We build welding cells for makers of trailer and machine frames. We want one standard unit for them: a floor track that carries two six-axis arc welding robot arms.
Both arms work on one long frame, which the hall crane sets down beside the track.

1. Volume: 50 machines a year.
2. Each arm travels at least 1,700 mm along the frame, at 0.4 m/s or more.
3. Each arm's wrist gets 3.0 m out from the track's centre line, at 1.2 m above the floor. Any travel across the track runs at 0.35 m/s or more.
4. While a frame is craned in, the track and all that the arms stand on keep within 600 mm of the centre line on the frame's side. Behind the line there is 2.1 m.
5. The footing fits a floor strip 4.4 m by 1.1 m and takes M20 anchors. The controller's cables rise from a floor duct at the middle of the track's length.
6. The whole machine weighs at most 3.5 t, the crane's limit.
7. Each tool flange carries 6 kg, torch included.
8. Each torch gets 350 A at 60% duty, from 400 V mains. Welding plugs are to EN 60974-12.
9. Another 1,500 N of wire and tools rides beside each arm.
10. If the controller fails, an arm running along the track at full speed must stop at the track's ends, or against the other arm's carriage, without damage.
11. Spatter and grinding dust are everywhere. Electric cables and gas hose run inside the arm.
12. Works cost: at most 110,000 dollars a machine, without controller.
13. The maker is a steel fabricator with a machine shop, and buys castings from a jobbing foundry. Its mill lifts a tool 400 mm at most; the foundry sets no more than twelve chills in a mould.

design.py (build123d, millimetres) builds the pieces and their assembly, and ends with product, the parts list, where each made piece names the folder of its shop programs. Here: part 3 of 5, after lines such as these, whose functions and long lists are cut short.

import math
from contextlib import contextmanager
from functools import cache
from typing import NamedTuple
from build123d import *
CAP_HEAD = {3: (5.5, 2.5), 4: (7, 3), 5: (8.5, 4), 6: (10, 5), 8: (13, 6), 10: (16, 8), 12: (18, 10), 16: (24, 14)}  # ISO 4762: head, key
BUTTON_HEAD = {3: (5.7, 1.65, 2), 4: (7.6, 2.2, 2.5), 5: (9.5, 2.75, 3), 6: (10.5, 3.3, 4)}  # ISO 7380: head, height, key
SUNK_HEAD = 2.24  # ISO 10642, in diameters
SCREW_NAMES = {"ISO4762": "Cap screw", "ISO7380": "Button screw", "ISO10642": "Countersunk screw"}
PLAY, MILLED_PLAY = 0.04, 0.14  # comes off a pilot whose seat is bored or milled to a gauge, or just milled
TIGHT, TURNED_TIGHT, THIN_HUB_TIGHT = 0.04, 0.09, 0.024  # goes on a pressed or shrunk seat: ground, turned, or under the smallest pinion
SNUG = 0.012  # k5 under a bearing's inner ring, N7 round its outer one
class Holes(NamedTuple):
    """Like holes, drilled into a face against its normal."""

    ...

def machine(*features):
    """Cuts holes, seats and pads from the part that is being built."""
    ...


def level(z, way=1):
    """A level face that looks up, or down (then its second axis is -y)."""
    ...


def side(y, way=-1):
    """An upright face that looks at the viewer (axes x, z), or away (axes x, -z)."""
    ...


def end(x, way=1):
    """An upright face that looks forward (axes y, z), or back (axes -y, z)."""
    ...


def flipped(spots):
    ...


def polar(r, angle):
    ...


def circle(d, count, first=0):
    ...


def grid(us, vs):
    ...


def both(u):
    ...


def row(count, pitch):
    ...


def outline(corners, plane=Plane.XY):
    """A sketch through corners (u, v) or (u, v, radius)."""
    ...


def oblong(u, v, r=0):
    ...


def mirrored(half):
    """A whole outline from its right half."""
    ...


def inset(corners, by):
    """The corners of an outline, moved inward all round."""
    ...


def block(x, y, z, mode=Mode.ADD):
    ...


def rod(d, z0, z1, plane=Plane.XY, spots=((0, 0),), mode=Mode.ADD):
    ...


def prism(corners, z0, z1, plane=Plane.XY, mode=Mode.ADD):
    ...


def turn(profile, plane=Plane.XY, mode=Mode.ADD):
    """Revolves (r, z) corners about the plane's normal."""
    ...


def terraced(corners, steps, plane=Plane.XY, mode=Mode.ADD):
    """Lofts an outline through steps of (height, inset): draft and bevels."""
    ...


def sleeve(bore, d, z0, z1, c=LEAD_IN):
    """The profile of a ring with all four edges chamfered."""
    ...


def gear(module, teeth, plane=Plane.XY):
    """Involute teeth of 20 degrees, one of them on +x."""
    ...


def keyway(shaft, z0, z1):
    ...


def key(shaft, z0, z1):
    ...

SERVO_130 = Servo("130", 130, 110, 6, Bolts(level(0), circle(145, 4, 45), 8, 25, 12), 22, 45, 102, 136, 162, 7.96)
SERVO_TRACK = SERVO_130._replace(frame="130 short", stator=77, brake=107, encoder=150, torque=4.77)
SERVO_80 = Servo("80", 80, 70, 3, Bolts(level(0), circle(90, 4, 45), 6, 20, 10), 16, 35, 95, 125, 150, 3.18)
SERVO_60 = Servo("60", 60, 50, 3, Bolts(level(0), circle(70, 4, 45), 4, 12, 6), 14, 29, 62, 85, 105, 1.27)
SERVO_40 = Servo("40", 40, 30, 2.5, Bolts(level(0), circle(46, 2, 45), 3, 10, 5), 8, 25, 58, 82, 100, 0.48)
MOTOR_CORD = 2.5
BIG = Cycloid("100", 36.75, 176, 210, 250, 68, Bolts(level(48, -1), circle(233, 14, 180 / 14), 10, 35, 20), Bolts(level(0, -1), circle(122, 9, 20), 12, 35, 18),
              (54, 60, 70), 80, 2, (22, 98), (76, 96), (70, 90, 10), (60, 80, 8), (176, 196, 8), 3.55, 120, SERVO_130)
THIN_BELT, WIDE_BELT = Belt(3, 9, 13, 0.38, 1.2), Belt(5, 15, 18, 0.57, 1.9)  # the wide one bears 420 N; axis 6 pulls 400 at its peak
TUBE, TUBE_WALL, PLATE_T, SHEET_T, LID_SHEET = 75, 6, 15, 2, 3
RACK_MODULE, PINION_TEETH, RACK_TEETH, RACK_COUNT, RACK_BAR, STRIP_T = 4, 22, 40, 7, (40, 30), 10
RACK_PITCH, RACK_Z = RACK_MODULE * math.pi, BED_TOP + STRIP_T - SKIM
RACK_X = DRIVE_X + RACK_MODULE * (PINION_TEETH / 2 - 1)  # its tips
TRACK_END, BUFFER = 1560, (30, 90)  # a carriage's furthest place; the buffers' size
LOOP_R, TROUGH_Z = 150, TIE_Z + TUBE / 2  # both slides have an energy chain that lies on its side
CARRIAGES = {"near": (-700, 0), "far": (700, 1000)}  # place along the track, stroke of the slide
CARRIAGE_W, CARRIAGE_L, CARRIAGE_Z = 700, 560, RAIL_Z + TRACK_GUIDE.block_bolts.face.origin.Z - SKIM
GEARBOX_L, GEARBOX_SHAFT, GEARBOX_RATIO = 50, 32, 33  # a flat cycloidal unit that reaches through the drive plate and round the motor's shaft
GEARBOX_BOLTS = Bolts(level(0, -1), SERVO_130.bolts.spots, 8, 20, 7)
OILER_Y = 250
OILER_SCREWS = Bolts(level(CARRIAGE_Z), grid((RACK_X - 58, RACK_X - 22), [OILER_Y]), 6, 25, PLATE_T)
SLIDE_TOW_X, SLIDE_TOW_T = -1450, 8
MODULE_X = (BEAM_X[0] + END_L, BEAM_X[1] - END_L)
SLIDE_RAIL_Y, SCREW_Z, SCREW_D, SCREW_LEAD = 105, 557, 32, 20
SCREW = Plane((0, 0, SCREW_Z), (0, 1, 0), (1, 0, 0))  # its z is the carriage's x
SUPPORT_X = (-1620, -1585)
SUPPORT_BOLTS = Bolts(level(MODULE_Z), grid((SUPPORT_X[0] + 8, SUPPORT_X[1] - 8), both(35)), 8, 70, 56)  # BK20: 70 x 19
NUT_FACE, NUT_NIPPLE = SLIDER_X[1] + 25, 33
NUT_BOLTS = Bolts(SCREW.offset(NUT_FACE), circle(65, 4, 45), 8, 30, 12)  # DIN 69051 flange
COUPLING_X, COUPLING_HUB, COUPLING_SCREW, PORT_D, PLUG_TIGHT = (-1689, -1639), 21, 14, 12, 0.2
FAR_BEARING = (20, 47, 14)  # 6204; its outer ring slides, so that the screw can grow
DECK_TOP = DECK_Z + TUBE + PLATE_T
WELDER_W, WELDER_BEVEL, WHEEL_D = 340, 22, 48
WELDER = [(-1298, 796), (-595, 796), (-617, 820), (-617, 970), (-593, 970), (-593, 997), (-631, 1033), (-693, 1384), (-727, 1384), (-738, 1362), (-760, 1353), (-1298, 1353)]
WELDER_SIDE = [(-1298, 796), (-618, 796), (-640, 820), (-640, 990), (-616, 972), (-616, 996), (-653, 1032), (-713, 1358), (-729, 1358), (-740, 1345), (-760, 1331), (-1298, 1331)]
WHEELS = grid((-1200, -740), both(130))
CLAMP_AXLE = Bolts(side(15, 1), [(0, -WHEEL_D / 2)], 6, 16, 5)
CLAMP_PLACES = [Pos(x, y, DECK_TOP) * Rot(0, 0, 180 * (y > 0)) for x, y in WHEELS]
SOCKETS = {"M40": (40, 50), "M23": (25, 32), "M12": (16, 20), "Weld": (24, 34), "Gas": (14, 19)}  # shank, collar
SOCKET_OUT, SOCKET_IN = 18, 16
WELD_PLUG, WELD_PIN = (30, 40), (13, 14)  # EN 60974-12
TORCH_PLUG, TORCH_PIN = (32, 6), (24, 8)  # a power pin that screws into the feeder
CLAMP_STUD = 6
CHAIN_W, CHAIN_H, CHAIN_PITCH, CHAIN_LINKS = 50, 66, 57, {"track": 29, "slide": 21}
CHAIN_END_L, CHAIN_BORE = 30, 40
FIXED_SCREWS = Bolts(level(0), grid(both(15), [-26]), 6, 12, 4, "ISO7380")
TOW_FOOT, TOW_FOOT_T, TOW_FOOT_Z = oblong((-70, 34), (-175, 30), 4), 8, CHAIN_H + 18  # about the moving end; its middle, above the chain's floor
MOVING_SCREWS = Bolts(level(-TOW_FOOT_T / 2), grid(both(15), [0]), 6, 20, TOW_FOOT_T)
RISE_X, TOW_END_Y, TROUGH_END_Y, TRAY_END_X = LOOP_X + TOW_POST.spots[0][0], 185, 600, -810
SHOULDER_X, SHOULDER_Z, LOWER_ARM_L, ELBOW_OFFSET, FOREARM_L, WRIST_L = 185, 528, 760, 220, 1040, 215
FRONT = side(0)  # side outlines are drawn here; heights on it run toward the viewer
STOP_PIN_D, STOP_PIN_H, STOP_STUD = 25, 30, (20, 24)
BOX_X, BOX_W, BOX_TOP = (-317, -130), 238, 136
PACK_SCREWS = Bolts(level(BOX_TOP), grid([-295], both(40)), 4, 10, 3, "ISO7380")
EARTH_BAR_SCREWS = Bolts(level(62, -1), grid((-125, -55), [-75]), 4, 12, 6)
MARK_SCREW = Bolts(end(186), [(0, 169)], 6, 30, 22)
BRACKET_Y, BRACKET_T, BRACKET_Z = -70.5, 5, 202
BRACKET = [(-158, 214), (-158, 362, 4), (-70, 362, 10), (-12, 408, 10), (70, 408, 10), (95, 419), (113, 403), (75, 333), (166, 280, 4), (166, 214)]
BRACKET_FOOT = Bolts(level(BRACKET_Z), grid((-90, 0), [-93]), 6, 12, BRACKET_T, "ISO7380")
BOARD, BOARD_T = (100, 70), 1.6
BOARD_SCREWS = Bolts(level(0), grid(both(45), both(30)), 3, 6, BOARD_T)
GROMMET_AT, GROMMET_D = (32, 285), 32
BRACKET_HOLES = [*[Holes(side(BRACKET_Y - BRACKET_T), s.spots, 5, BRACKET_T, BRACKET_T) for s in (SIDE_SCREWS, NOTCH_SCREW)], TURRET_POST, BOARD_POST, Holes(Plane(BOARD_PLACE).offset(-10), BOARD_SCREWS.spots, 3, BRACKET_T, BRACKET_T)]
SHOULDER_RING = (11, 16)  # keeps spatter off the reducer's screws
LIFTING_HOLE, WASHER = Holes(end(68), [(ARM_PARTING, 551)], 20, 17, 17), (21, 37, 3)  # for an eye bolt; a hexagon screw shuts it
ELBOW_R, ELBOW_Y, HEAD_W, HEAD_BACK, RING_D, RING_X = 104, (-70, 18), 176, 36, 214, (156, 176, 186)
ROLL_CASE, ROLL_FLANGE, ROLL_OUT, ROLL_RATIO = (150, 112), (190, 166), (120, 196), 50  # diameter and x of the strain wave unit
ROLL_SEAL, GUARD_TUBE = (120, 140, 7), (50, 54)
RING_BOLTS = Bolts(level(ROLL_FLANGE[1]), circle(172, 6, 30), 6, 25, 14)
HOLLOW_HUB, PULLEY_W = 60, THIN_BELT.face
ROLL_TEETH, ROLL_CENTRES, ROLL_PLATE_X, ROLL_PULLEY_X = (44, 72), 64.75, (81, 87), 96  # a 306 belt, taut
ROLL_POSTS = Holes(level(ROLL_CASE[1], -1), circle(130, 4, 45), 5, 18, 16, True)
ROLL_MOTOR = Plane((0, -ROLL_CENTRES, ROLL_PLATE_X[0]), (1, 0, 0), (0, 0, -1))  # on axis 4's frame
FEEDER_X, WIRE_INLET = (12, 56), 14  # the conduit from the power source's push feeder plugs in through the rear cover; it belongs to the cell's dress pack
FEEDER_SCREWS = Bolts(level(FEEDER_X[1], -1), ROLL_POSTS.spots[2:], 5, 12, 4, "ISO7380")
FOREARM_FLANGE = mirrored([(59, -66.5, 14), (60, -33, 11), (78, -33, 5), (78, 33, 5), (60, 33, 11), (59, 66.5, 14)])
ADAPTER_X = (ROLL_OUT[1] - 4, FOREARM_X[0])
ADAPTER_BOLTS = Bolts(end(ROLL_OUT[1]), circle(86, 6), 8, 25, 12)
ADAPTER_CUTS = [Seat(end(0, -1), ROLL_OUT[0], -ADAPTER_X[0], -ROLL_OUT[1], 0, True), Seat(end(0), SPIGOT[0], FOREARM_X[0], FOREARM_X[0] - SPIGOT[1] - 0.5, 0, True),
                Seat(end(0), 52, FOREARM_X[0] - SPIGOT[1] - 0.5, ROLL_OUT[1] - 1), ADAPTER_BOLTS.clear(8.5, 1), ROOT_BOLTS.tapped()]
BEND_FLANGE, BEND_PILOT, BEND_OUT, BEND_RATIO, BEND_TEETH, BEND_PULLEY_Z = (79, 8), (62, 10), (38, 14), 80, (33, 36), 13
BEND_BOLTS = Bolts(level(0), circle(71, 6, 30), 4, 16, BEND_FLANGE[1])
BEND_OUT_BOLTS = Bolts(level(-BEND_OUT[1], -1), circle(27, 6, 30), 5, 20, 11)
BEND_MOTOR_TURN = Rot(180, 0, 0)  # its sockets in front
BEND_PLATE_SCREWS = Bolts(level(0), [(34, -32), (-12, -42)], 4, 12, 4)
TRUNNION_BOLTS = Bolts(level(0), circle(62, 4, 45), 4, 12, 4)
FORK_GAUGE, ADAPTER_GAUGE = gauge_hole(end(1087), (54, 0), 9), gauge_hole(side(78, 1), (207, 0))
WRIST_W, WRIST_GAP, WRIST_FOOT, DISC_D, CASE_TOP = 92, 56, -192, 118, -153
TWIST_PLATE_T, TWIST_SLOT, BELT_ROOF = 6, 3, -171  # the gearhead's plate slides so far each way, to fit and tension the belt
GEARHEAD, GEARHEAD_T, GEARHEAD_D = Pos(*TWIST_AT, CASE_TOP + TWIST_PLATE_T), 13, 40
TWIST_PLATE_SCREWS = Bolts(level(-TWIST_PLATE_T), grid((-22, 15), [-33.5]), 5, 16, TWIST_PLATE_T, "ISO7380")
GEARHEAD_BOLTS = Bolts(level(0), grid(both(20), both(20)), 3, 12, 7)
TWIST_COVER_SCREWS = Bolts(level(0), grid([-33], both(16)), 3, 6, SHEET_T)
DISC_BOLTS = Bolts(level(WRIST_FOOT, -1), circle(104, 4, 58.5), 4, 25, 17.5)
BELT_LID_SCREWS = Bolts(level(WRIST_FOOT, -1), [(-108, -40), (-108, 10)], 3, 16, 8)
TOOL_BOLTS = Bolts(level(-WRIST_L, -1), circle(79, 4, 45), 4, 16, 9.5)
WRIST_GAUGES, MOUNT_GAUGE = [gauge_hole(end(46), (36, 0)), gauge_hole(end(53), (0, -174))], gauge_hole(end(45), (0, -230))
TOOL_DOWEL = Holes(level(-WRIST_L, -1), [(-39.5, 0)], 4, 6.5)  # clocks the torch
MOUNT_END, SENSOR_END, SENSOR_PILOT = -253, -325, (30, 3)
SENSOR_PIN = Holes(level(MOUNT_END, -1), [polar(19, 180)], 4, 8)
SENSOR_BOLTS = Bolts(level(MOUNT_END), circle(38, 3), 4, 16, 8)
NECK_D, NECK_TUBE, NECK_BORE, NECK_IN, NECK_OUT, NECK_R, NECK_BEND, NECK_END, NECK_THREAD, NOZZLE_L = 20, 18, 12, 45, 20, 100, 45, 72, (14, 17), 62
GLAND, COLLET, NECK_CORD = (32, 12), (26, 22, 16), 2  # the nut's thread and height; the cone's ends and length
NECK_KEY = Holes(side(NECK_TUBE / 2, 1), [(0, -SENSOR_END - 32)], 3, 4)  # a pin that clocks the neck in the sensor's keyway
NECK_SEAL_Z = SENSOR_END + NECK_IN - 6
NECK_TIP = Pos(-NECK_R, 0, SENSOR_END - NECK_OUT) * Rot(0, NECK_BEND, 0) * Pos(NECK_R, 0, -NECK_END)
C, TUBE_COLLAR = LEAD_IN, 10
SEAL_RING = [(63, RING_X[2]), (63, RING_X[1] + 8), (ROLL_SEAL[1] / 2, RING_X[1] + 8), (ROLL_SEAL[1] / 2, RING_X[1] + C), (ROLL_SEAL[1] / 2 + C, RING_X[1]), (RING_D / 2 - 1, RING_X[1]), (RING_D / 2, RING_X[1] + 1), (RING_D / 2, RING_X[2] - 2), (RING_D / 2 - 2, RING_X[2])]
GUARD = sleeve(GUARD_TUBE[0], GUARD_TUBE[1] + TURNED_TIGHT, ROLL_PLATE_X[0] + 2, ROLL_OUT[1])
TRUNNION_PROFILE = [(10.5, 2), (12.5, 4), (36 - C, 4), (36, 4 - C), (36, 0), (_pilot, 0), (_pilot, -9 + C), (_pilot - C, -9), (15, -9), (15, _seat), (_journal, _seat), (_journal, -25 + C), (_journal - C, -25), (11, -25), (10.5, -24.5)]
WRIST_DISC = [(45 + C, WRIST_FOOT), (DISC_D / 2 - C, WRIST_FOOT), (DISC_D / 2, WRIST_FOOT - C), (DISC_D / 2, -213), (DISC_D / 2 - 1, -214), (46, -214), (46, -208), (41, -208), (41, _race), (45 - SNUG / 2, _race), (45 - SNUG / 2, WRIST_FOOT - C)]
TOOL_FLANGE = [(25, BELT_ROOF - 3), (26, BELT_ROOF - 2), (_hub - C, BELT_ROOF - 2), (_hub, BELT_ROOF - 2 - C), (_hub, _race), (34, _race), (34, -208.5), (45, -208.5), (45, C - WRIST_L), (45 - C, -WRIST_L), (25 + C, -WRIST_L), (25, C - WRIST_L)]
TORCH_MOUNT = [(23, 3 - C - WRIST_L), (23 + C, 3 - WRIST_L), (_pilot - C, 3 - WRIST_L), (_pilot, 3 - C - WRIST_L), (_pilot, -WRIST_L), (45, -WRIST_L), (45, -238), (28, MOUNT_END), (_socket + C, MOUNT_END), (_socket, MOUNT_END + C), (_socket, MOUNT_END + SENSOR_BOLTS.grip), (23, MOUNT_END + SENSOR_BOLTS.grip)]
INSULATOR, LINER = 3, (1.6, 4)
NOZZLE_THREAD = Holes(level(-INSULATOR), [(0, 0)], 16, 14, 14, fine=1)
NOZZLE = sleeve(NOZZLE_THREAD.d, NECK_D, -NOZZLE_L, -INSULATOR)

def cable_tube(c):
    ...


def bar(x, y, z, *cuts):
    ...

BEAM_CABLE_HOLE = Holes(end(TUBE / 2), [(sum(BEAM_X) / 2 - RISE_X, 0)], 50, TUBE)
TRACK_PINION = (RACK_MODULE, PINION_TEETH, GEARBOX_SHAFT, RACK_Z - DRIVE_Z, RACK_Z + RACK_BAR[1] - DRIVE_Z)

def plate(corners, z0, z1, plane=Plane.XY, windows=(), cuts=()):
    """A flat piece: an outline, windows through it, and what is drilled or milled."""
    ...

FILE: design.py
def make_harness_bracket():
    t, y, z = BRACKET_T, BRACKET_Y, BRACKET_Z
    with BuildPart() as bracket:
        prism(BRACKET, -y, t - y, FRONT)
        prism([(y, z + 20), (y, z, 2 * t), (y - 34, z), (y - 34, z + t), (y - t, z + t, t), (y - t, z + 20)], -110, 20, end(0))
        rod(GROMMET_D, -y, t - y, FRONT, [GROMMET_AT], Mode.SUBTRACT)
        machine(BRACKET_FOOT.clear(), *BRACKET_HOLES)
    return bracket.part


def make_encoder_board():
    return plate(oblong(both(BOARD[0] / 2), both(BOARD[1] / 2)), 0, BOARD_T, cuts=[Holes(level(BOARD_T), BOARD_SCREWS.spots, 3.2, BOARD_T)])


ZERO_MARK_HOLE = MARK_SCREW.clear(12)


def make_zero_mark():
    return bar((186, 220), both(12.5), (160, 177), ZERO_MARK_HOLE)


# ================================================================ the arm's drive pieces
def turned_piece(profile, *cuts):
    with BuildPart() as piece:
        turn(profile)
        machine(*cuts)
    return piece.part


def spur_gear(module, teeth, bore, z0, z1):
    with BuildPart() as wheel:
        extrude(gear(module, teeth, level(z0)), z1 - z0, dir=(0, 0, 1))
        turn([(0, z0), (bore / 2 + C, z0), (bore / 2, z0 + C), (bore / 2, z1 - C), (bore / 2 + C, z1), (0, z1)], mode=Mode.SUBTRACT)
        keyway(bore, z0, z1)
    return wheel.part


def make_pinion(c):
    return spur_gear(c.module, c.teeth[0], c.servo.shaft, *c.gears)


def make_centre_gear(c):
    return spur_gear(c.module, c.teeth[1], c.gear_seat, *c.gears)


def make_cable_tube(c):
    return turned_piece(cable_tube(c))


def make_seal_ring():
    return turned_piece(SEAL_RING, SEAL_RING_HOLES)


SEAL_RING_HOLES = RING_BOLTS.clear(6)._replace(depth=RING_X[2] - RING_X[1])
ROLL_PLATE_HOLES = [SERVO_60.bolts.on(ROLL_MOTOR).tapped(6), Holes(level(ROLL_PLATE_X[0], -1), [(48, 8)], 5, 6, 6)]
BEND_PLATE_HOLES = [SERVO_40.bolts.on(BEND_MOTOR_TURN).tapped(4)]


def make_guard_tube():
    return turned_piece(GUARD)


def make_roll_motor_plate():
    bores = [Holes(level(ROLL_PLATE_X[1]), [spot], d, 6) for spot, d in (((0, 0), GUARD_TUBE[1] + 4), ((0, -ROLL_CENTRES), SERVO_60.pilot + 0.4))]
    slots = [oblong((u - 2.7, u + 2.7), (v - 3.8, v + 3.8), 2.6) for u, v in ROLL_POSTS.spots]  # to tension the belt
    return plate(mirrored([(31, -96, 4), (31, -55, 3), (55, -55, 6), (55, 55, 8)]), *ROLL_PLATE_X, windows=slots, cuts=[*bores, *ROLL_PLATE_HOLES])


def make_bend_motor_plate():
    slots = [oblong((u - 4, u + 4), (v - 2.3, v + 2.3), 2.2) for u, v in BEND_PLATE_SCREWS.spots]  # to tension the belt
    return plate(oblong((-23, 43), (-51, 22), 5), 0, 4, windows=slots, cuts=[Holes(level(4), [(0, 0)], SERVO_40.pilot + 0.4, 4), *BEND_PLATE_HOLES])


TWIST_PLATE_HOLES = [screws.tapped(TWIST_PLATE_T) for screws in (GEARHEAD_BOLTS, TWIST_COVER_SCREWS)]


def make_twist_motor_plate():
    slots = [oblong((u - TWIST_SLOT - 2.7, u + TWIST_SLOT + 2.7), (v - 2.7, v + 2.7), 2.6) for u, v in TWIST_PLATE_SCREWS.spots]
    return plate(oblong((-37, 24), (-41, 26.5), 3), -TWIST_PLATE_T, 0, windows=slots, cuts=[Holes(level(0), [(0, 0)], GEARHEAD_D + 0.4, TWIST_PLATE_T), *TWIST_PLATE_HOLES])


def make_shoulder_ring():
    """Rubber, stretched over the reducer's case."""
    return turned_piece(oblong((BIG.pilot / 2 - 0.3, BIG.flange_d / 2 + 2), SHOULDER_RING))


def make_forearm_adapter():
    return plate(FOREARM_FLANGE, *ADAPTER_X, end(0), cuts=[*ADAPTER_CUTS, ADAPTER_GAUGE])


def make_trunnion():
    return turned_piece(TRUNNION_PROFILE, TRUNNION_BOLTS.clear())


WRIST_DISC_HOLES, TOOL_FLANGE_HOLES = DISC_BOLTS.clear(4.5), TOOL_BOLTS.tapped(6.5)


def make_wrist_disc():
    return turned_piece(WRIST_DISC, WRIST_DISC_HOLES)


def make_belt_lid():
    with BuildPart() as lid:
        prism(oblong((-114, -44), (-23, 46), 5), WRIST_FOOT - BELT_LID_SCREWS.grip, WRIST_FOOT)
        rod(DISC_D + 0.6, -WRIST_L, WRIST_FOOT, mode=Mode.SUBTRACT)
        machine(BELT_LID_SCREWS.clear())
    return lid.part


def make_tool_flange():
    return turned_piece(TOOL_FLANGE, TOOL_FLANGE_HOLES, TOOL_DOWEL)


MOUNT_HOLES = [TOOL_BOLTS.clear(22), SENSOR_BOLTS.clear()]
MOUNT_PIN_HOLES = [Holes(level(-WRIST_L), TOOL_DOWEL.spots, TOOL_DOWEL.d, 9, blind=True), SENSOR_PIN, MOUNT_GAUGE]


def make_torch_mount():
    return turned_piece(TORCH_MOUNT, *MOUNT_HOLES, *MOUNT_PIN_HOLES)


def swan_neck(bore, d, inside, straight):
    with BuildPart() as neck:
        with BuildSketch(level(SENSOR_END - NECK_OUT)) as ring:
            Circle(d / 2)
            Circle(bore / 2, mode=Mode.SUBTRACT)
        extrude(amount=inside + NECK_OUT)
        revolve(ring.sketch, Axis((-NECK_R, 0, SENSOR_END - NECK_OUT), (0, 1, 0)), NECK_BEND)
        extrude(NECK_TIP * Pos(0, 0, NECK_END - straight) * ring.sketch_local, straight, dir=Plane(NECK_TIP).z_dir)
    return neck.part


def make_torch_neck():
    with BuildPart() as neck:
        add(swan_neck(NECK_BORE, NECK_TUBE, NECK_IN, NECK_END))
        rod(NECK_THREAD[0], 0, NECK_THREAD[1], Plane(NECK_TIP), mode=Mode.SUBTRACT)
        machine(NECK_KEY)
    return neck.part


def make_gas_nozzle():
    return turned_piece(NOZZLE)


# ================================================================ bought: screws, bearings, seals
def hexagon(across, z0, z1, mode=Mode.ADD):
    prism(circle(across / math.cos(math.pi / 6), 6), z0, z1, mode=mode)


def make_screw(kind, m, length):
    shank = [(0, -length), (m / 2 - 0.5, -length), (m / 2, 0.5 - length), (m / 2, 0)]
    (head, height, across) = BUTTON_HEAD[m] if kind == "ISO7380" else (CAP_HEAD[m][0], m, CAP_HEAD[m][1])
    crown = [(head / 2, 0.15 * height), (0.42 * head, 0.5 * height), (0.22 * head + 0.4, height)] if kind == "ISO7380" else [(head / 2, 0.9 * height), (head / 2 - 0.1 * m, height)]
    with BuildPart() as screw:
        turn([*shank, (head / 2, 0), *crown, (0, height)])
        hexagon(across, 0.45 * height, height, Mode.SUBTRACT)
    return screw.part


def make_sunk_screw(m, length):
    with BuildPart() as screw:
        turn([(0, -length), (0.4 * m, -length), (m / 2, 0.1 * m - length), (m / 2, (1 - SUNK_HEAD) * m / 2), (SUNK_HEAD * m / 2, 0), (0, 0)])
        hexagon(0.625 * m, -0.4 * m, 0, Mode.SUBTRACT)
    return screw.part


def make_set_screw(m, length):
    with BuildPart() as screw:
        turn([(0, 0), (m / 2, 0), (m / 2, 0.6 - length), (m / 2 - 0.6, -length), (0, -length)])
        hexagon(m / 2, -0.35 * length, 0, Mode.SUBTRACT)
    return screw.part


def make_nut(m, across, height):
    with BuildPart() as nut:
        hexagon(across, 0, height)
        rod(m, 0, height, mode=Mode.SUBTRACT)
    return nut.part


def make_spacer(m, length, stud):
    with BuildPart() as spacer:
        hexagon(8 if m == 5 else 5.5, 0, length)
        rod(m, -stud, 0)
        rod(m, length - min(length - 2, 12), length, mode=Mode.SUBTRACT)
    return spacer.part


def make_cable_clamp(bore, height):
    r = bore / 2 + 2.5
    with BuildPart() as clamp:
        rod(5, -CLAMP_STUD, 0)
        rod(11, 0, height)
        rod(2 * r, -6, 6, FRONT, [(0, height)])
        block(both(2.5), both(6), (height, height + r + 4))  # its catch
        rod(bore, -6, 6, FRONT, [(0, height)], Mode.SUBTRACT)
    return clamp.part


def make_dowel(d, length):
    r, c = d / 2, d / 10
    return turned_piece([(0, 0), (r - c, 0), (r, c), (r, length - c), (r - c, length), (0, length)])


def make_ring(bearing, outer):
    bore, d, width = bearing
    split = bore + 0.32 * (d - bore)
    return turned_piece(sleeve(split + 0.1, d, 0, width, 0.3) if outer else sleeve(bore, split, 0, width, 0.3))


def make_lip_seal(bore, d, width):
    a, b = bore / 2, d / 2
    return turned_piece([(b, 0), (b, width), (b - 2, width), (b - 2, 2), (a + 3.5, 2), (a + 3, width - 1), (a + 1, width - 1), (a, width - 2.5), (a + 1.5, 0)])


def make_o_ring(c):
    with BuildPart() as ring:
        Torus(c.pilot / 2 - 0.4 * c.cord, c.cord / 2)
    return ring.part


def make_motor_o_ring(c):
    with BuildPart() as ring:
        Torus((c.servo.pilot - MOTOR_CORD) / 2, MOTOR_CORD / 2)
    return ring.part


def make_buffer():
    d, length = BUFFER
    return turned_piece([(0, -14), (5, -14), (5, 0), (d / 2, 0), (d / 2, 55), (5, 55), (5, length - 12), (12, length - 12), (12, length, 2), (0, length)])


def make_stop_pin():
    m, length = STOP_STUD
    return turned_piece([(0, -length), (m / 2, -length), (m / 2, 0), (STOP_PIN_D / 2, 0), (STOP_PIN_D / 2, STOP_PIN_H, 3), (0, STOP_PIN_H)])


def make_hexagon_screw():
    with BuildPart() as screw:
        hexagon(30, 0, 12.5)
        turn([(0, 0), (15, 0), (17.4, 1.9), (17.4, 10.6), (15, 12.5), (0, 12.5)], mode=Mode.INTERSECT)
        turn([(0, -25), (9.25, -25), (10, -24.25), (10, 0), (0, 0)])
    return screw.part


def make_washer():
    return turned_piece(sleeve(*WASHER[:2], 0, WASHER[2], 0.1))


def make_blanking_plug():
    return turned_piece([(0, -3), (12.5, -3), (13, 0), (12.5, 0), (12.5, 3), (15.5, 3), (15, 5), (0, 5)])


def make_port_plug():
    r = (PORT_D + PLUG_TIGHT) / 2
    return turned_piece([(0, -8), (r - 1, -8), (r, -6), (r, 0), (r + 1.5, 0), (r + 1, 1), (0, 1)])


def make_grommet():
    r = GROMMET_D / 2
    return turned_piece([(r - 3, -2), (r + 1.5, -2), (r + 1.5, 0), (r, 0), (r, BRACKET_T), (r + 1.5, BRACKET_T), (r + 1.5, BRACKET_T + 2), (r - 3, BRACKET_T + 2)])


def make_cable_bush():
    r = BEAM_CABLE_HOLE.d / 2
    return turned_piece([(r - 1.5, 2), (r + 3, 2), (r + 3, 0), (r, 0), (r, -TUBE - 0.5), (r + 0.5, -TUBE - 0.5), (r - 0.3, -TUBE - 4), (r - 1.5, -TUBE - 4)])


def make_tube_plug():
    """Its ribs are drawn squeezed flat"""
    inner = TUBE / 2 - TUBE_WALL
    with BuildPart() as plug:
        prism(oblong(both(inner), both(inner), TUBE_WALL), -15, 0)
        prism(oblong(both(inner - 3), both(inner - 3), 3), -15, -3, mode=Mode.SUBTRACT)
    return plug.part


def make_socket(kind):
    shank, collar = (size / 2 for size in SOCKETS[kind])
    mouths = [Holes(face, [(0, 0)], *WELD_PIN) for face in (level(SOCKET_OUT), level(-SOCKET_IN, -1)) if kind == "Weld"]
    return turned_piece([(0, -SOCKET_IN), (shank, -SOCKET_IN), (shank, 0), (collar, 0), (collar, 4), (shank - 1, 4), (shank - 1, SOCKET_OUT), (0, SOCKET_OUT)], *mouths)


def make_socket_nut(kind):
    return turned_piece(sleeve(SOCKETS[kind][0], SOCKETS[kind][0] + 6, -8, -3))


def make_proximity_switch():
    return turned_piece([(0, -23), (6, -23), (6, 30), (0, 30)])


def make_earth_bar():
    (x0, y), (x1, _) = EARTH_BAR_SCREWS.spots
    with BuildPart() as rail:
        prism(oblong((x0 - 5, x1 + 5), (y - 4.5, y + 4.5)), 0, EARTH_BAR_SCREWS.grip, EARTH_BAR_SCREWS.face)
        prism(oblong((x0 + 7, x1 - 7), (y - 4.5, y + 4.5)), 0, 11, EARTH_BAR_SCREWS.face)
        rod(5.5, 11, 14, EARTH_BAR_SCREWS.face, [((x0 + x1) / 2 + x, y) for x in row(7, 7.5)])
        machine(EARTH_BAR_SCREWS.clear())
    return rail.part


def make_weld_plug():
    (d, length), r, pin = WELD_PLUG, WELD_PIN[0] / 2, WELD_PIN[1] - 1
    return turned_piece([(0, -pin), (r, -pin), (r, 0), (d / 2 - 2, 0), (d / 2, 4), (d / 2, length - 1), (d / 2 - 1, length), (0, length)])


def make_torch_plug():
    (d, length), (m, pin), bore = TORCH_PLUG, TORCH_PIN, LINER[1] / 2
    return turned_piece([(bore, -pin), (m / 2, -pin), (m / 2, 0), (d / 2, 0), (d / 2, length - 1), (d / 2 - 1, length), (bore, length)])


def make_encoder_battery():
    (x, _), z = PACK_SCREWS.spots[0], BOX_TOP
    with BuildPart() as pack:
        prism(oblong((x - 8, x + 8), both(47), 4), z, z + PACK_SCREWS.grip)
        prism([(x - 15, z), (x + 15, z), (x + 15, z + 30, 12), (x - 15, z + 30, 12)], -33, 33, FRONT)
        machine(PACK_SCREWS.clear())
    return pack.part

def make_chain_fixed_end():
    with BuildPart() as bracket:
        block(both(CHAIN_W / 2), (-35, 0), (0, FIXED_SCREWS.grip))
        block(both(CHAIN_W / 2), both(CHAIN_END_L / 2), (0, CHAIN_H))
        rod(CHAIN_BORE, *both(CHAIN_END_L / 2), FRONT, [(0, CHAIN_H / 2)], Mode.SUBTRACT)
        machine(FIXED_SCREWS.clear())
    return bracket.part


def make_chain_moving_end():
    bore = Holes(side(-CHAIN_END_L / 2), [(0, CHAIN_H / 2 - TOW_FOOT_Z)], CHAIN_BORE, CHAIN_END_L)
    return bar(both(CHAIN_W / 2), both(CHAIN_END_L / 2), (4 - TOW_FOOT_Z, -TOW_FOOT_T / 2), bore, MOVING_SCREWS.tapped())


def make_chain(axis, lead):
    """From the fixed end along +y and back, about its middle height; the moving end stands so far ahead. Its snap-on lids aren't drawn"""
    links, arc = CHAIN_LINKS[axis], math.pi * LOOP_R
    run = (links * CHAIN_PITCH - arc + lead) / 2

    def pivot(s):
        u, v = polar(LOOP_R, 180 * min(max(s - run, 0), arc) / arc)
        return Vector(u - LOOP_R, v + min(s, run, 2 * run + arc - s) + CHAIN_END_L / 2)

    pivots = [pivot(k * CHAIN_PITCH) for k in range(links + 1)]
    kinds = []
    for outer in (CHAIN_H / 2, CHAIN_H / 2 - 2):
        with BuildPart() as link:
            with BuildSketch(level(outer - 5), level(-outer)):
                SlotCenterToCenter(CHAIN_PITCH, 2 * outer + CHAIN_W - CHAIN_H)
            extrude(amount=5)
            block(both(9), (CHAIN_BORE / 2, 22.8), both(outer - 1))
        kinds.append(link.solid())
    with BuildPart() as chain:
        add([kinds[k % 2].moved(Plane((a + b) / 2, b - a, (0, 0, 1)).location) for k, (a, b) in enumerate(zip(pivots, pivots[1:]))])
        for tip in (pivots[0], pivots[-1]):
            block((tip.X - CHAIN_W, tip.X + CHAIN_W), (tip.Y - CHAIN_W, tip.Y), both(CHAIN_H), Mode.SUBTRACT)
    return chain.part


def make_track_chain():
    return make_chain("track", CARRIAGES["far"][0] + TOW_END_Y - TROUGH_END_Y)


def make_slide_chain(unit):
    return make_chain("slide", TRAY_END_X - SLIDE_TOW_X - CARRIAGES[unit][1])


# ================================================================ bought: servo motors
def servo_section(s):
    """Square, with its corners hollowed for the screws."""
    a, b = s.square / 2, abs(s.bolts.spots[0][0]) - CAP_HEAD[s.bolts.m][0] / 2 - 1.5
    return mirrored([(b, -a, 1), (b, -b, 2), (a, -b, 1), (a, b, 1), (b, b, 2), (b, a, 1)])


def servo_sockets(s):
    """Mouth and way out of each socket."""
    a = s.square / 2
    if s is SERVO_TRACK:
        return {"power": ((a + 22, 0, 50), (1, 0, 0)), "signal": ((a, 0, 132), (1, 0, 0))}
    if s.square >= 80:
        return {"power": ((a + 17, -24, s.brake - 8), (0, -1, 0)), "signal": ((min(a - 24, 35), -a + 4, s.encoder - 12), (0, -1, 0))}
    if s is SERVO_40:
        return {"power": ((a + 10, -10, 28), (0, 0, 1)), "signal": ((a + 8, 6, 28), (0, 0, 1))}
    return {"both": ((a + 4.5, -14, 22), (0, -1, 0))}


def make_stator(s):
    a, (mouth, _) = s.square / 2, next(iter(servo_sockets(s).values()))
    with BuildPart() as stator:
        prism(oblong(both(a), both(a), s.square / 12), 0, s.bolts.grip)
        prism(servo_section(s), s.bolts.grip, s.stator)
        turn([(0, 0), (s.pilot / 2 - PLAY / 2, 0), (s.pilot / 2 - PLAY / 2, C - s.pilot_h), (s.pilot / 2 - C, -s.pilot_h), (0, -s.pilot_h)])
        if s is SERVO_TRACK:
            block((a - 1, a + 6), both(21), (mouth[2] - 28, mouth[2] + 21))
            rod(36, a, mouth[0], end(0), [mouth[1:]])
        elif s is SERVO_60:
            block((a - 1, a + 9), both(14), (10, 34))
        elif s is SERVO_40:
            prism(oblong((a - 1, a + 18), (-18, 11), 3), 12, mouth[2])
        elif s is SERVO_80:
            prism(oblong(both(10), (34, 56), 3), a - 1, a + 5, FRONT)  # cap over the winding's ends
        rod(0.55 * s.square, s.bolts.grip + 4, s.stator, mode=Mode.SUBTRACT)
        rod(s.shaft + 0.15, -s.pilot_h, s.stator, mode=Mode.SUBTRACT)
        machine(s.bolts.clear())
    return stator.part


def make_brake(s):
    a, (mouth, _) = s.square / 2, next(iter(servo_sockets(s).values()))
    with BuildPart() as brake:
        prism(servo_section(s), s.stator, s.brake)
        if s in (SERVO_130, SERVO_80):  # terminal box
            block((a - 1, a + 2), both(18), (s.stator + 8, s.brake))
            prism(oblong((a + 1, a + 33), (mouth[2] - 16, mouth[2] + 22), 4), -18, 18, FRONT)
            rod(24, 0, -mouth[1], FRONT, [mouth[::2]])
        rod(0.5 * s.square, s.stator + 6, s.brake - 6, mode=Mode.SUBTRACT)
        rod(s.shaft + 0.15, s.stator, s.brake, mode=Mode.SUBTRACT)
    return brake.part


def make_encoder(s):
    sockets = servo_sockets(s)
    with BuildPart() as encoder:
        if s is SERVO_TRACK:
            turn([(0, s.brake), (42, s.brake), (42, s.brake + 18), (38, s.brake + 20), (38, s.encoder, 3), (0, s.encoder)])
            x, _, z = sockets["signal"][0]
            prism(oblong(both(20), (z - 22, z + 17.5), 3), 0, x - 18, end(0))  # the socket's flange
            rod(32, 0, x, end(0), [(0, z)])
        else:
            terraced(servo_section(s), [(s.brake, 0.3), (s.encoder, 0.5)])
            rod(s.square * (0.9 if s.square >= 80 else 1.05), s.brake, s.encoder, mode=Mode.INTERSECT)
            if s.square >= 80:
                rod(14, 0, -sockets["signal"][0][1], FRONT, [sockets["signal"][0][::2]])
        rod(0.45 * s.square, s.brake, s.encoder - 6, mode=Mode.SUBTRACT)
    return encoder.part


def make_rotor(s):
    """Shaft, magnets, brake disc and code disc. A pinion's bore is ground to suit its shaft; the interference is drawn on the shaft"""
    r, core, disc, mid = s.shaft / 2, 0.275 * s.square - 0.7, 0.2 * s.square, (s.stator + s.brake) / 2
    seat = r + {130: TIGHT, 80: THIN_HUB_TIGHT}.get(s.square, 0) / 2
    with BuildPart() as rotor:
        turn([(0, -s.shaft_l), (seat - C, -s.shaft_l), (seat, C - s.shaft_l), (seat, s.bolts.grip + 8), (core, s.bolts.grip + 8), (core, s.stator - 4), (r, s.stator - 4), (r, mid - 2), (disc, mid - 2), (disc, mid + 2), (r, mid + 2),
              (r, s.brake + 5), (disc, s.brake + 5), (disc, s.brake + 7), (0, s.brake + 7)])
        if s.square >= 60:
            key(s.shaft, 2 - s.shaft_l, 19 - s.shaft_l)
    return rotor.part


# ================================================================ bought: reducers, pulleys, belts
def make_cycloid_case(c):
    pilot, flange, bore, step = (c.pilot - PLAY) / 2, c.flange_d / 2, c.shaft_d / 2, c.pilot / 2 - 0.8 * c.cord
    under, seal, (a, b) = c.face - c.case_bolts.grip, 8 + c.shaft_seal[2], (c.groove + z for z in both(0.63 * c.cord))
    return turned_piece([(c.shaft_seal[1] / 2, 8), (pilot, 8), (pilot, under), (flange, under), (flange, c.face), (pilot, c.face), (pilot, a), (step, a), (step, b), (pilot, b), (pilot, c.length - C), (pilot - C, c.length),
                         (bore, c.length), (bore, seal), (c.shaft_seal[1] / 2, seal)], c.case_bolts.clear())


def make_cycloid_shaft(c):
    r, bore, room = (c.shaft_d - MILLED_PLAY) / 2, c.tube[2] / 2, c.gear_seat / 2 + 0.05
    return turned_piece([(bore, 0), (r - C, 0), (r, C), (r, c.length), (room, c.length), (room, c.length - 24), (bore - 2, c.length - 24), (bore - 2, TUBE_COLLAR), (bore, TUBE_COLLAR)], c.shaft_bolts.tapped())


def make_cycloid_sun(c):
    r, bore, journal, top = c.gear_seat / 2, c.tube[1] / 2 + 1.5, (c.bearing[0] + SNUG) / 2, c.roof + c.bearing[2]
    with BuildPart() as sun:
        turn([(0, c.length - 23), (r, c.length - 23), (r, c.length + 1), (r + 5, c.length + 1), (r + 5, c.gears[0]), (r + TIGHT / 2, c.gears[0]), (r + TIGHT / 2, c.gears[1] - C), (journal + 2, c.roof), (journal, c.roof), (journal, top - C), (journal - C, top), (0, top)])
        key(c.gear_seat, c.gears[0], c.gears[1] - 1)
        rod(2 * bore, 0, top, mode=Mode.SUBTRACT)
    return sun.part


GEARBOX_HOLES = [GEARBOX_BOLTS.tapped(), SERVO_TRACK.bolts.on(Pos(0, 0, GEARBOX_L)).tapped()]


def make_track_reducer_case():
    with BuildPart() as case:
        prism(oblong(both(65), both(65), 8), 0, GEARBOX_L)
        rod(SERVO_130.pilot - PLAY, -PLATE_T, 0)
        turn([(0, -PLATE_T), (46.05, -PLATE_T), (46.05, GEARBOX_L - 7), (SERVO_130.pilot / 2, GEARBOX_L - 7), (SERVO_130.pilot / 2, GEARBOX_L), (0, GEARBOX_L)], mode=Mode.SUBTRACT)
        machine(*GEARBOX_HOLES)
    return case.part


def make_track_reducer_output():
    """Carrier and cycloid discs are drawn as one"""
    r, (low, high) = (GEARBOX_SHAFT + TIGHT) / 2, TRACK_PINION[3:]
    with BuildPart() as shaft:
        turn([(0, low), (r - C, low), (r, low + C), (r, high), (35, high), (35, -PLATE_T), (46, -PLATE_T), (46, GEARBOX_L - 7), (18, GEARBOX_L - 7), (18, -8), (0, -8)])
        key(GEARBOX_SHAFT, low + 2, high - 1)
    return shaft.part


def make_track_reducer_eccentric():
    bore = (SERVO_TRACK.shaft + TIGHT) / 2
    with BuildPart() as eccentric:
        turn([(0, -7.5), (17.95, -7.5), (17.95, GEARBOX_L - 7), (bore, GEARBOX_L - 7), (bore, 4.5), (0, 4.5)])
        keyway(SERVO_TRACK.shaft, 4.5, GEARBOX_L)
    return eccentric.part


def make_rack_oiler():
    with BuildPart() as oiler:
        prism(oblong((RACK_X - 70, RACK_X - 10), (OILER_Y - 22, OILER_Y + 22), 6), RACK_Z, CARRIAGE_Z)
        block((RACK_X - 10, RACK_X), (OILER_Y - 12, OILER_Y + 12), (RACK_Z, RACK_Z + RACK_BAR[1]))  # its brush, bent back to the tips of the teeth
        machine(OILER_SCREWS.tapped())
    return oiler.part


def make_roll_case():
    r, front = (ROLL_CASE[0] - MILLED_PLAY) / 2, RING_X[1]
    return turned_piece([(35, ROLL_CASE[1]), (r - 1, ROLL_CASE[1]), (r, ROLL_CASE[1] + 1), (r, ROLL_FLANGE[1]), (ROLL_FLANGE[0] / 2, ROLL_FLANGE[1]), (ROLL_FLANGE[0] / 2, front), (ROLL_OUT[0] / 2, front), (ROLL_OUT[0] / 2, 134), (35, 134)],
                        RING_BOLTS.clear(), ROLL_POSTS)


ROLL_OUT_HOLES = ADAPTER_BOLTS.on(end(0).location.inverse()).tapped()


def make_roll_output():
    r, front = (ROLL_OUT[0] - MILLED_PLAY) / 2, ROLL_OUT[1]
    return turned_piece([(35, 134.5), (r, 134.5), (r, front - 1), (r - 1, front), (GUARD_TUBE[1] / 2, front), (GUARD_TUBE[1] / 2, 172), (35, 172)], ROLL_OUT_HOLES)


def make_roll_wave_generator():
    return turned_piece([(28, ROLL_PULLEY_X - 1), (HOLLOW_HUB / 2, ROLL_PULLEY_X - 1), (HOLLOW_HUB / 2, ROLL_PULLEY_X + PULLEY_W), (34.95, ROLL_PULLEY_X + PULLEY_W), (34.95, 171), (28, 171)])


def make_bend_case():
    r = (BEND_PILOT[0] - PLAY) / 2
    return turned_piece([(8.05, BEND_FLANGE[1]), (BEND_FLANGE[0] / 2, BEND_FLANGE[1]), (BEND_FLANGE[0] / 2, 0), (r, 0), (r, C - BEND_PILOT[1]), (r - C, -BEND_PILOT[1]), (22.05, -BEND_PILOT[1]), (22.05, 6), (8.05, 6)], BEND_BOLTS.clear())


def make_bend_output():
    r = (BEND_OUT[0] - PLAY) / 2
    return turned_piece([(0, -BEND_OUT[1]), (r - C, -BEND_OUT[1]), (r, C - BEND_OUT[1]), (r, -BEND_PILOT[1]), (22, -BEND_PILOT[1]), (22, 1.5), (0, 1.5)], BEND_OUT_BOLTS.tapped())


def make_bend_wave_generator():
    return turned_piece([(0, 2), (21, 2), (21, 5.5), (8, 5.5), (8, BEND_PULLEY_Z), (4, BEND_PULLEY_Z), (4, BEND_PULLEY_Z + PULLEY_W), (0, BEND_PULLEY_Z + PULLEY_W)])


GEARHEAD_HOLES = SERVO_40.bolts.on(Pos(0, 0, GEARHEAD_T)).tapped()


def make_gearhead_case():
    with BuildPart() as case:
        prism(oblong(both(24.5), both(24.5), 4.6), 0, GEARHEAD_T)
        rod(GEARHEAD_D - PLAY, -22, 0)
        rod(SERVO_40.pilot, -22, GEARHEAD_T, mode=Mode.SUBTRACT)
        machine(GEARHEAD_BOLTS.clear(GEARHEAD_T - GEARHEAD_BOLTS.grip), GEARHEAD_HOLES)
    return case.part


def make_gearhead_output():
    with BuildPart() as shaft:
        turn([(0, -13.5), (14.95, -13.5), (14.95, -23), (9, -23), (9, -26), (7 - PLAY / 2, -26), (7 - PLAY / 2, -44), (0, -44)])
        key(SERVO_60.shaft, -43, -27)
    return shaft.part


def make_gearhead_wave_generator():
    return turned_piece(sleeve(SERVO_40.shaft, 29.9, -13, 8))


def pulley_r(teeth, belt=THIN_BELT):
    return teeth * belt.pitch / (2 * math.pi) - belt.cord


def pulley_hole(teeth, bore):
    deep = pulley_r(teeth) - bore / 2 + 0.6
    return Holes(side(-pulley_r(teeth)), [(0, PULLEY_W / 2)], 4, deep, deep)


def make_pulley(teeth, bore, belt=THIN_BELT, flanged=True):
    r, w = pulley_r(teeth, belt), belt.face
    with BuildPart() as pulley:
        with BuildSketch():
            Circle(r)
            with PolarLocations(r - 0.1 * belt.pitch, teeth):
                Circle(0.3 * belt.pitch, mode=Mode.SUBTRACT)
        extrude(amount=w)
        for z in (0, w - 1) * flanged:
            rod(2 * r + 2.6, z, z + 1)
        if bore == HOLLOW_HUB:
            rod(bore + 4.5, -1, 0)  # at the wrist this collar shuts the bearing in
            rod(bore + PLAY, -1, w, mode=Mode.SUBTRACT)
        else:
            rod(bore, 0, w, mode=Mode.SUBTRACT)
            machine(*[pulley_hole(teeth, bore)] * (belt is THIN_BELT))
        if bore == SERVO_60.shaft:
            keyway(bore, 0, w)
    return pulley.part


def belt_hull(r0, r1, to, plane):
    """Two circles, at the origin and at to, and their tangents."""
    toward, spread = math.degrees(math.atan2(to[1], to[0])), math.degrees(math.acos((r0 - r1) / math.hypot(*to)))
    near, far = (lambda a: Vector(polar(r0, toward + a))), (lambda a: Vector(to) + Vector(polar(r1, toward + a)))
    with BuildSketch(plane) as hull:
        with BuildLine():
            ThreePointArc(near(spread), near(180), near(-spread))
            Line(near(-spread), far(-spread))
            ThreePointArc(far(-spread), far(0), far(spread))
            Line(far(spread), near(spread))
        make_face()
    return hull.sketch


def make_belt(teeth, to, belt=THIN_BELT):
    """Round the driven pulley at the origin; its teeth aren't drawn"""
    r1, r0 = (pulley_r(count, belt) for count in teeth)
    with BuildPart() as loop:
        extrude(belt_hull(r0 + belt.back, r1 + belt.back, to, level((belt.face - belt.width) / 2)), belt.width)
        extrude(belt_hull(r0, r1, to, level(0)), belt.face, mode=Mode.SUBTRACT)
    return loop.part


# ================================================================ bought: guides and ball screw
def rail_section(g):
    a, h = g.width / 2, g.height
    return mirrored([(a, 0), (a, 0.28 * h), (a - 4.5, 0.44 * h), (a - 4.5, 0.6 * h), (a, 0.76 * h), (a, h - 2), (a - 2, h)])


def make_rail(g):
    return plate(rail_section(g), -g.length / 2, g.length / 2, FRONT, cuts=[g.rail_bolts.clear(12)])


def make_block(g):
    (w, length, under), top = g.block, g.block_bolts.face.origin.Z
    with BuildPart() as runner:
        prism(oblong(both(w / 2), (under, top), 1), 14 - length / 2, length / 2 - 14, FRONT)
        prism(oblong(both(w / 2 - 1), (under + 0.5, top - 1), 3), -length / 2, length / 2, FRONT)  # end caps with wipers
        rod(9, 0, length / 2 + 8, FRONT, [(0, top - 8)])  # grease nipple
        prism(inset(rail_section(g), -0.05), -length, length, FRONT, Mode.SUBTRACT)
        machine(g.block_bolts.tapped())
    return runner.part


def make_ball_screw():
    r, journal, shoulder = SCREW_D / 2, (FAR_BEARING[0] + SNUG) / 2, SUPPORT_X[1] + 1
    return turned_piece([(0, -1662), (8, -1662), (8, -1636), (10, -1636), (10, shoulder), (r, shoulder), (r, MODULE_X[1] - 4), (13, MODULE_X[1] - 4), (13, MODULE_X[1]), (journal, MODULE_X[1]), (journal, MODULE_X[1] + 16), (0, MODULE_X[1] + 16)])


def make_ball_nut():
    with BuildPart() as nut:
        rod(80, NUT_FACE, NUT_FACE + NUT_BOLTS.grip)
        block(both(40), both(31), (NUT_FACE, NUT_FACE + NUT_BOLTS.grip), Mode.INTERSECT)
        rod(50 - PLAY, NUT_FACE - 70, NUT_FACE)
        rod(8, NUT_FACE, NUT_FACE + NUT_BOLTS.grip + 10, spots=[(NUT_NIPPLE, 0)])
        rod(SCREW_D + 0.1, NUT_FACE - 70, NUT_FACE + NUT_BOLTS.grip, mode=Mode.SUBTRACT)
        machine(NUT_BOLTS.on(SCREW.location.inverse()).clear())
    return nut.part


def make_screw_support():
    with BuildPart() as housing:
        prism(mirrored([(44, SCREW_Z - 34), (44, SCREW_Z + 16), (26, SCREW_Z + 16), (26, SCREW_Z + 26)]), *SUPPORT_X, end(0))
        rod(30.1, *SUPPORT_X, SCREW, mode=Mode.SUBTRACT)
        machine(SUPPORT_BOLTS.clear(9))
    return housing.part


def make_support_rings():
    return turned_piece(sleeve(20, 30, SUPPORT_X[0] - 1, SUPPORT_X[1] + 1))


def make_coupling():
    (x0, x1), hub = COUPLING_X, COUPLING_HUB
    with BuildPart() as coupling:
        turn([(8, x0), (20, x0), (20, x0 + hub), (17, x0 + hub), (17, x1 - hub), (20, x1 - hub), (20, x1), (8, x1)])
        keyway(SERVO_80.shaft, x0, (x0 + x1) / 2)
        rod(8, 8, 20, side(0, 1), grid([COUPLING_SCREW], (-x0 - hub / 2, hub / 2 - x1)), Mode.SUBTRACT)  # over the heads of its clamp screws
    return coupling.part


# ================================================================ bought: welding equipment
WELDER_SOCKETS = {"control": (-1248, 900), "gas in": (-1226, 900), "mains": (-1200, 900), "work": (-1165, 900), "feeder": (-785, 900), "gas out": (-762, 900), "weld": (-735, 900)}  # they look down, on the far side
WELDER_SOCKET_Y = WELDER_W / 2 + 24
WHEEL_HOLES = [CLAMP_AXLE.on(place).tapped() for place in CLAMP_PLACES]


def make_power_source():
    half = WELDER_W / 2
    (x0, z0), (x1, z1) = WELDER[6:8]
    panel = Plane(((x0 + x1) / 2, 0, (z0 + z1) / 2), (0, 1, 0), (z1 - z0, 0, x0 - x1))
    with BuildPart() as source:
        loft([outline(c, FRONT.offset(h)) for c, h in ((WELDER_SIDE, -half), (WELDER, WELDER_BEVEL - half), (WELDER, half - WELDER_BEVEL), (WELDER_SIDE, half))], ruled=True)
        prism(oblong(both(125), both(145), 10), -14, 1, panel, Mode.SUBTRACT)  # control panel
        rod(40, -14, -1, panel, grid(both(65), [-10]))
        rod(16, -14, -9, panel, grid(row(5, 45), [-95]))
        for u in both(60):
            prism(oblong((u - 45, u + 45), (55, 105), 3), -14, -11, panel)
        for z in row(6, 22):  # louvres
            block((WELDER[2][0] - 8, WELDER[2][0] + 1), both(120), (890 + z, 900 + z), Mode.SUBTRACT)
        for z in row(12, 30):
            block((WELDER[0][0] - 1, WELDER[0][0] + 8), both(120), (1060 + z, 1072 + z), Mode.SUBTRACT)
        for x, _ in WHEELS[::2]:
            prism(oblong((x - 60, x + 60), (900, 960), 5), -half - 46, 1 - half, FRONT)
        rod(WIRE_INLET, 960, 985, spots=[(WHEELS[2][0], WELDER_SOCKET_Y)])  # the wire's outlet
        prism(oblong((-1270, -780), (985, 1310), 12), -half - 2, 1 - half, FRONT)  # the spool's door
        (lid_back, top), lid_front, eaves = WELDER[-1], WELDER[-2][0], WELDER_SIDE[-1][1]
        terraced(oblong((-1085, -905), both(110), 10), [(top - 1, 0), (top + 3, 3)])  # crown of the lid
        for y in ((-half, 2 - half), (half - 2, half)):  # its seams
            block((lid_back, lid_front), y, (eaves - 3, eaves - 1), Mode.SUBTRACT)
        block((lid_front - 3, lid_front - 1), both(half), (eaves - 2, top + 1), Mode.SUBTRACT)
        for x, y in WHEELS:
            axle = DECK_TOP + WHEEL_D / 2
            for a, b in ((-15, -11), (11, 15)):
                prism([(x - 16, WELDER[0][1] + 1), (x - 8, axle - 9, 7), (x + 8, axle - 9, 7), (x + 16, WELDER[0][1] + 1)], a - y, b - y, FRONT)
            rod(12, -y - 12, -y + 12, FRONT, [(x, axle)])
        machine(*WHEEL_HOLES, *[Holes(level(z, -1), [(x, -WELDER_SOCKET_Y)], *WELD_PIN) for x, z in (WELDER_SOCKETS["weld"], WELDER_SOCKETS["work"])])
    return source.part


def make_wheel():
    return turned_piece([(6.05, -10), (WHEEL_D / 2, -10, 3), (WHEEL_D / 2, 10, 3), (6.05, 10)])


FEEDER_PORTS = {"weld": (68, 38, 22), "gas": (53, 38, 17), "drive": (46, 38, 25)}  # on axis 4's frame; they look down


def make_wire_feeder():
    """The pulling half of a push-pull feed: a gear motor across the top, and two rolls in a window on the near side."""
    back, front = FEEDER_X
    middle, roll = (back + front - 4) / 2, 24
    with BuildPart() as feeder:
        prism(oblong(both(38), (-28, 45), 8), back, front - 4)
        rod(36, -38, 38, end(0), [(45, middle + 3)])
        prism(oblong(both(54), (36, 56), 6), front - 4, front)
        prism(oblong((30, 78), (38, 58), 3), back + 1, HEAD_BACK - 5)  # sockets
        rod(11, back, HEAD_BACK, spots=flipped(FEEDER_SCREWS.spots), mode=Mode.SUBTRACT)  # for the driver
        rod(TORCH_PLUG[0], front - 4, front)
        rod(TORCH_PIN[0], front - TORCH_PIN[1], front, mode=Mode.SUBTRACT)
        block((-38, 5), both(roll + 2), (middle - roll / 2 - 2, middle + roll / 2 + 2), Mode.SUBTRACT)
        rod(roll, -5, 5, end(0), grid(both(roll / 2 + 0.6), [middle]))
        rod(WIRE_INLET, back - 6, back)
        rod(2, back - 6, front, mode=Mode.SUBTRACT)
        machine(FEEDER_SCREWS.clear())
    return feeder.part


SENSOR_HOLES = [SENSOR_BOLTS.tapped()]
SENSOR_TOP, CONTACT_CIRCLE = MOUNT_END + SENSOR_PILOT[1], 16  # the torch cable's strands and its gas hose stand round the liner
FUNNEL_Z = SENSOR_TOP - 19


def make_shock_sensor():
    """The wire runs down its middle."""
    bore, pilot, seat, cone = NECK_TUBE / 2 + 0.05, (SENSOR_PILOT[0] - PLAY) / 2, SENSOR_END + NECK_IN, SENSOR_END + GLAND[1] + 1
    groove, (a, b) = NECK_TUBE / 2 + 0.8 * NECK_CORD, (NECK_SEAL_Z + z for z in both(0.65 * NECK_CORD))
    with BuildPart() as sensor:
        turn([(3.55, SENSOR_TOP), (pilot, SENSOR_TOP), (pilot, MOUNT_END), (28, MOUNT_END), (35.5, -265), (35.5, -269), (25, SENSOR_END, 2), (GLAND[0] / 2, SENSOR_END), (GLAND[0] / 2, cone), (collet_r(cone), cone),
              (collet_r(cone + COLLET[2]), cone + COLLET[2]), (bore, cone + COLLET[2]), (bore, a), (groove, a), (groove, b), (bore, b), (bore, seat), (5, seat), (5, FUNNEL_Z - 4), (2.1, FUNNEL_Z - 4), (2.1, FUNNEL_Z), (3.55, FUNNEL_Z)])
        rod(SENSOR_PIN.d - 0.01, MOUNT_END, MOUNT_END + 6, spots=SENSOR_PIN.spots)
        block(both(NECK_KEY.d / 2 + 0.01), (0, 12.5), (cone, 2.5 - NECK_KEY.spots[0][1]), Mode.SUBTRACT)
        rod(4, FUNNEL_Z - 6, SENSOR_TOP, spots=[(CONTACT_CIRCLE / 2, 0)], mode=Mode.SUBTRACT)
        rod(CONTACT_CIRCLE + 5, FUNNEL_Z - 8, FUNNEL_Z - 4, mode=Mode.SUBTRACT)
        machine(*SENSOR_HOLES)
    return sensor.part


def collet_r(z):
    return (COLLET[0] + (COLLET[1] - COLLET[0]) * (z - SENSOR_END - GLAND[1]) / COLLET[2]) / 2


def make_neck_collet():
    low, r = SENSOR_END + GLAND[1], NECK_TUBE / 2
    with BuildPart() as collet:
        turn([(r, low), (COLLET[0] / 2, low), (COLLET[1] / 2, low + COLLET[2]), (r, low + COLLET[2])])
        block(both(1), (-COLLET[0], 0), (low, low + COLLET[2]), Mode.SUBTRACT)
    return collet.part


def make_neck_nut():
    (d, h), z = GLAND, SENSOR_END
    spanner = Holes(level(z, -1), circle(26, 2), 3, 4)
    return turned_piece([(NECK_D / 2 + 0.1, z), (d / 2, z), (d / 2, z + h), (NECK_TUBE / 2 + 0.1, z + h), (NECK_TUBE / 2 + 0.1, z + h - 4), (NECK_D / 2 + 0.1, z + h - 4)], spanner)


def make_neck_o_ring():
    with BuildPart() as ring:
        Torus((NECK_TUBE + NECK_CORD) / 2, NECK_CORD / 2)
    return ring.part


def make_neck_sleeve():
    return swan_neck(NECK_TUBE, NECK_D, GLAND[1] - 4, NECK_END)


def make_diffuser():
    r, outlets = NOZZLE_THREAD.d / 2, [Holes(face, [(0, -26)], 2.5, 12) for face in (side(-6), end(6))]
    return turned_piece([(4, 14), (7, 14), (7, 0), (NECK_D / 2, 0), (NECK_D / 2, -INSULATOR), (r, -INSULATOR), (r, -20), (5.5, -24), (5.5, -38), (3, -38), (3, -28), (4, -28)], *outlets)


def make_neck_liner():
    """The nipple of the torch cable's liner seats in its funnel and shuts it in; it ends at the contact tip."""
    with BuildPart() as liner:
        add(swan_neck(*LINER, FUNNEL_Z - SENSOR_END, NECK_END + 30))
        turn([(LINER[0] / 2, 0), (3.5, 0), (3.5, 8), (3.2, 8), (LINER[0] / 2, 1)], level(FUNNEL_Z))
    return liner.part


def make_contact_tip():
    return turned_piece([(0.65, -30), (3, -30), (3, -38), (4, -38), (4, -60), (2.5, -66), (0.65, -66)])


# ================================================================ where each copy stands, and the order of assembly
UP, DOWN, AHEAD, BACK, NEAR, FAR = (0, 0, 1), (0, 0, -1), (1, 0, 0), (-1, 0, 0), (0, -1, 0), (0, 1, 0)
HERE = Location()
at, bodies, joins, joints, couples, drives, stops, tools, harnesses, flows, order = {}, {}, [], [], [], [], [], [], [], [], []
benches, ports, grips, clamp_sizes = [order], {}, {}, set()


def step(copies, way, travel, **more):
    benches[-1].append({"put": copies, **({"from": way, "travel": travel} if benches[-1] and way else {}), **more})
    return copies


@contextmanager
def aside(name, link, way, travel):
    """What is put together on a bench, and then goes in as one."""
    name = f"{link.unit} {name}"
    benches.append([])
    yield
    steps = benches.pop()
    benches[-1].append({"group": name, "steps": steps})
    step(["@" + name], link.way(*way), travel)


def join(how, these, those):
    joins.extend([a, b, how] for a in these for b in those)


class Link(NamedTuple):
    """A body of one carriage, and a frame in which its pieces are placed."""

    unit: str
    name: str
    place: Location

    @property
    def body(self):
        return f"{self.unit} {self.name}".strip()

    def __mul__(self, place):
        return self._replace(place=self.place * (place.location if isinstance(place, Plane) else place))

    def on(self, other):
        return other._replace(place=self.place)

    def point(self, *p):
        return [round(c, 3) for c in (self.place * Pos(*p)).position]

    def way(self, *v):
        return [round(c, 6) for c in (self.place * Pos(*v)).position - self.place.position]

    def copies(self, piece, *places):
        names = []
        for place in places or [HERE]:
            at.setdefault(piece, []).append((self * place).place)
            names.append(f"{piece}-{len(at[piece])}")
        bodies.setdefault(self.body, []).extend(names)
        return names

    def put(self, piece, way, travel, *places, then=(), **more):
        if then:
            return step(self.copies(piece, *places), None, 0, path=[self.way(*move) for move in ([travel * c for c in way], *then)])
        return step(self.copies(piece, *places), way and self.way(*way), travel, **more)

    def screw(self, *patterns, travel=0, singly=False):
        first, places = patterns[0], [place for bolts in patterns for place in bolts.places()]
        piece = f"{SCREW_NAMES[first.kind]} M{first.m}x{first.length}"
        for some in [[place] for place in places] if singly else [places]:
            last = self.put(piece, tuple(first.face.z_dir), travel or first.length + 2, *some)
        return last

    def into(self, piece, holes, travel=20, then=()):
        return self.put(piece, tuple(holes.face.z_dir), travel, *[holes.face.location * Pos(*spot) for spot in holes.spots], then=then)

    def clamps(self, bore, height, holes, along, travel=20, then=()):
        """Screws cable clamps into the holes; gives them as holds."""
        clamp_sizes.add((bore, height))
        seats = [Plane(holes.face.from_local_coords(spot), Vector(along).cross(holes.face.z_dir), holes.face.z_dir).location for spot in holes.spots]
        copies = self.put(f"Cable clamp {bore}x{height}", tuple(holes.face.z_dir), travel, *seats, then=then)
        return [{"by": copy, "at": (self * seat).point(0, 0, height), "along": (self * seat).way(*FAR)} for copy, seat in zip(copies, seats)]

    def joint(self, name, moves, place, axis, span=None, kind="hinge", **more):
        child = (self * place)._replace(name=moves)
        joints.append({"name": f"{self.unit} {name}", "type": kind, "on": self.body, "moves": child.body, "at": child.point(0, 0, 0), "axis": child.way(*axis), **({"range": [round(v, 1) for v in span]} if span else {}), **more})
        return child

    def spindle(self, name):
        """A body that spins about this frame's z."""
        return self.joint(name, name, HERE, UP)

    def follows(self, drive, mine, other, **how):
        couples.append({"follows": self.body, "drive": f"{self.unit} {drive}", "between": mine + other, **how})


RATINGS = {1: (980, 2450, 190), 2: (980, 2450, 190), 3: (265, 660, 190), 4: (70, 210, 400), 5: (29, 56, 400), 6: (6.5, 14, 700), 7: (2750, 5500, 480), 8: (900, 2700, 400)}  # rated, peak, speed
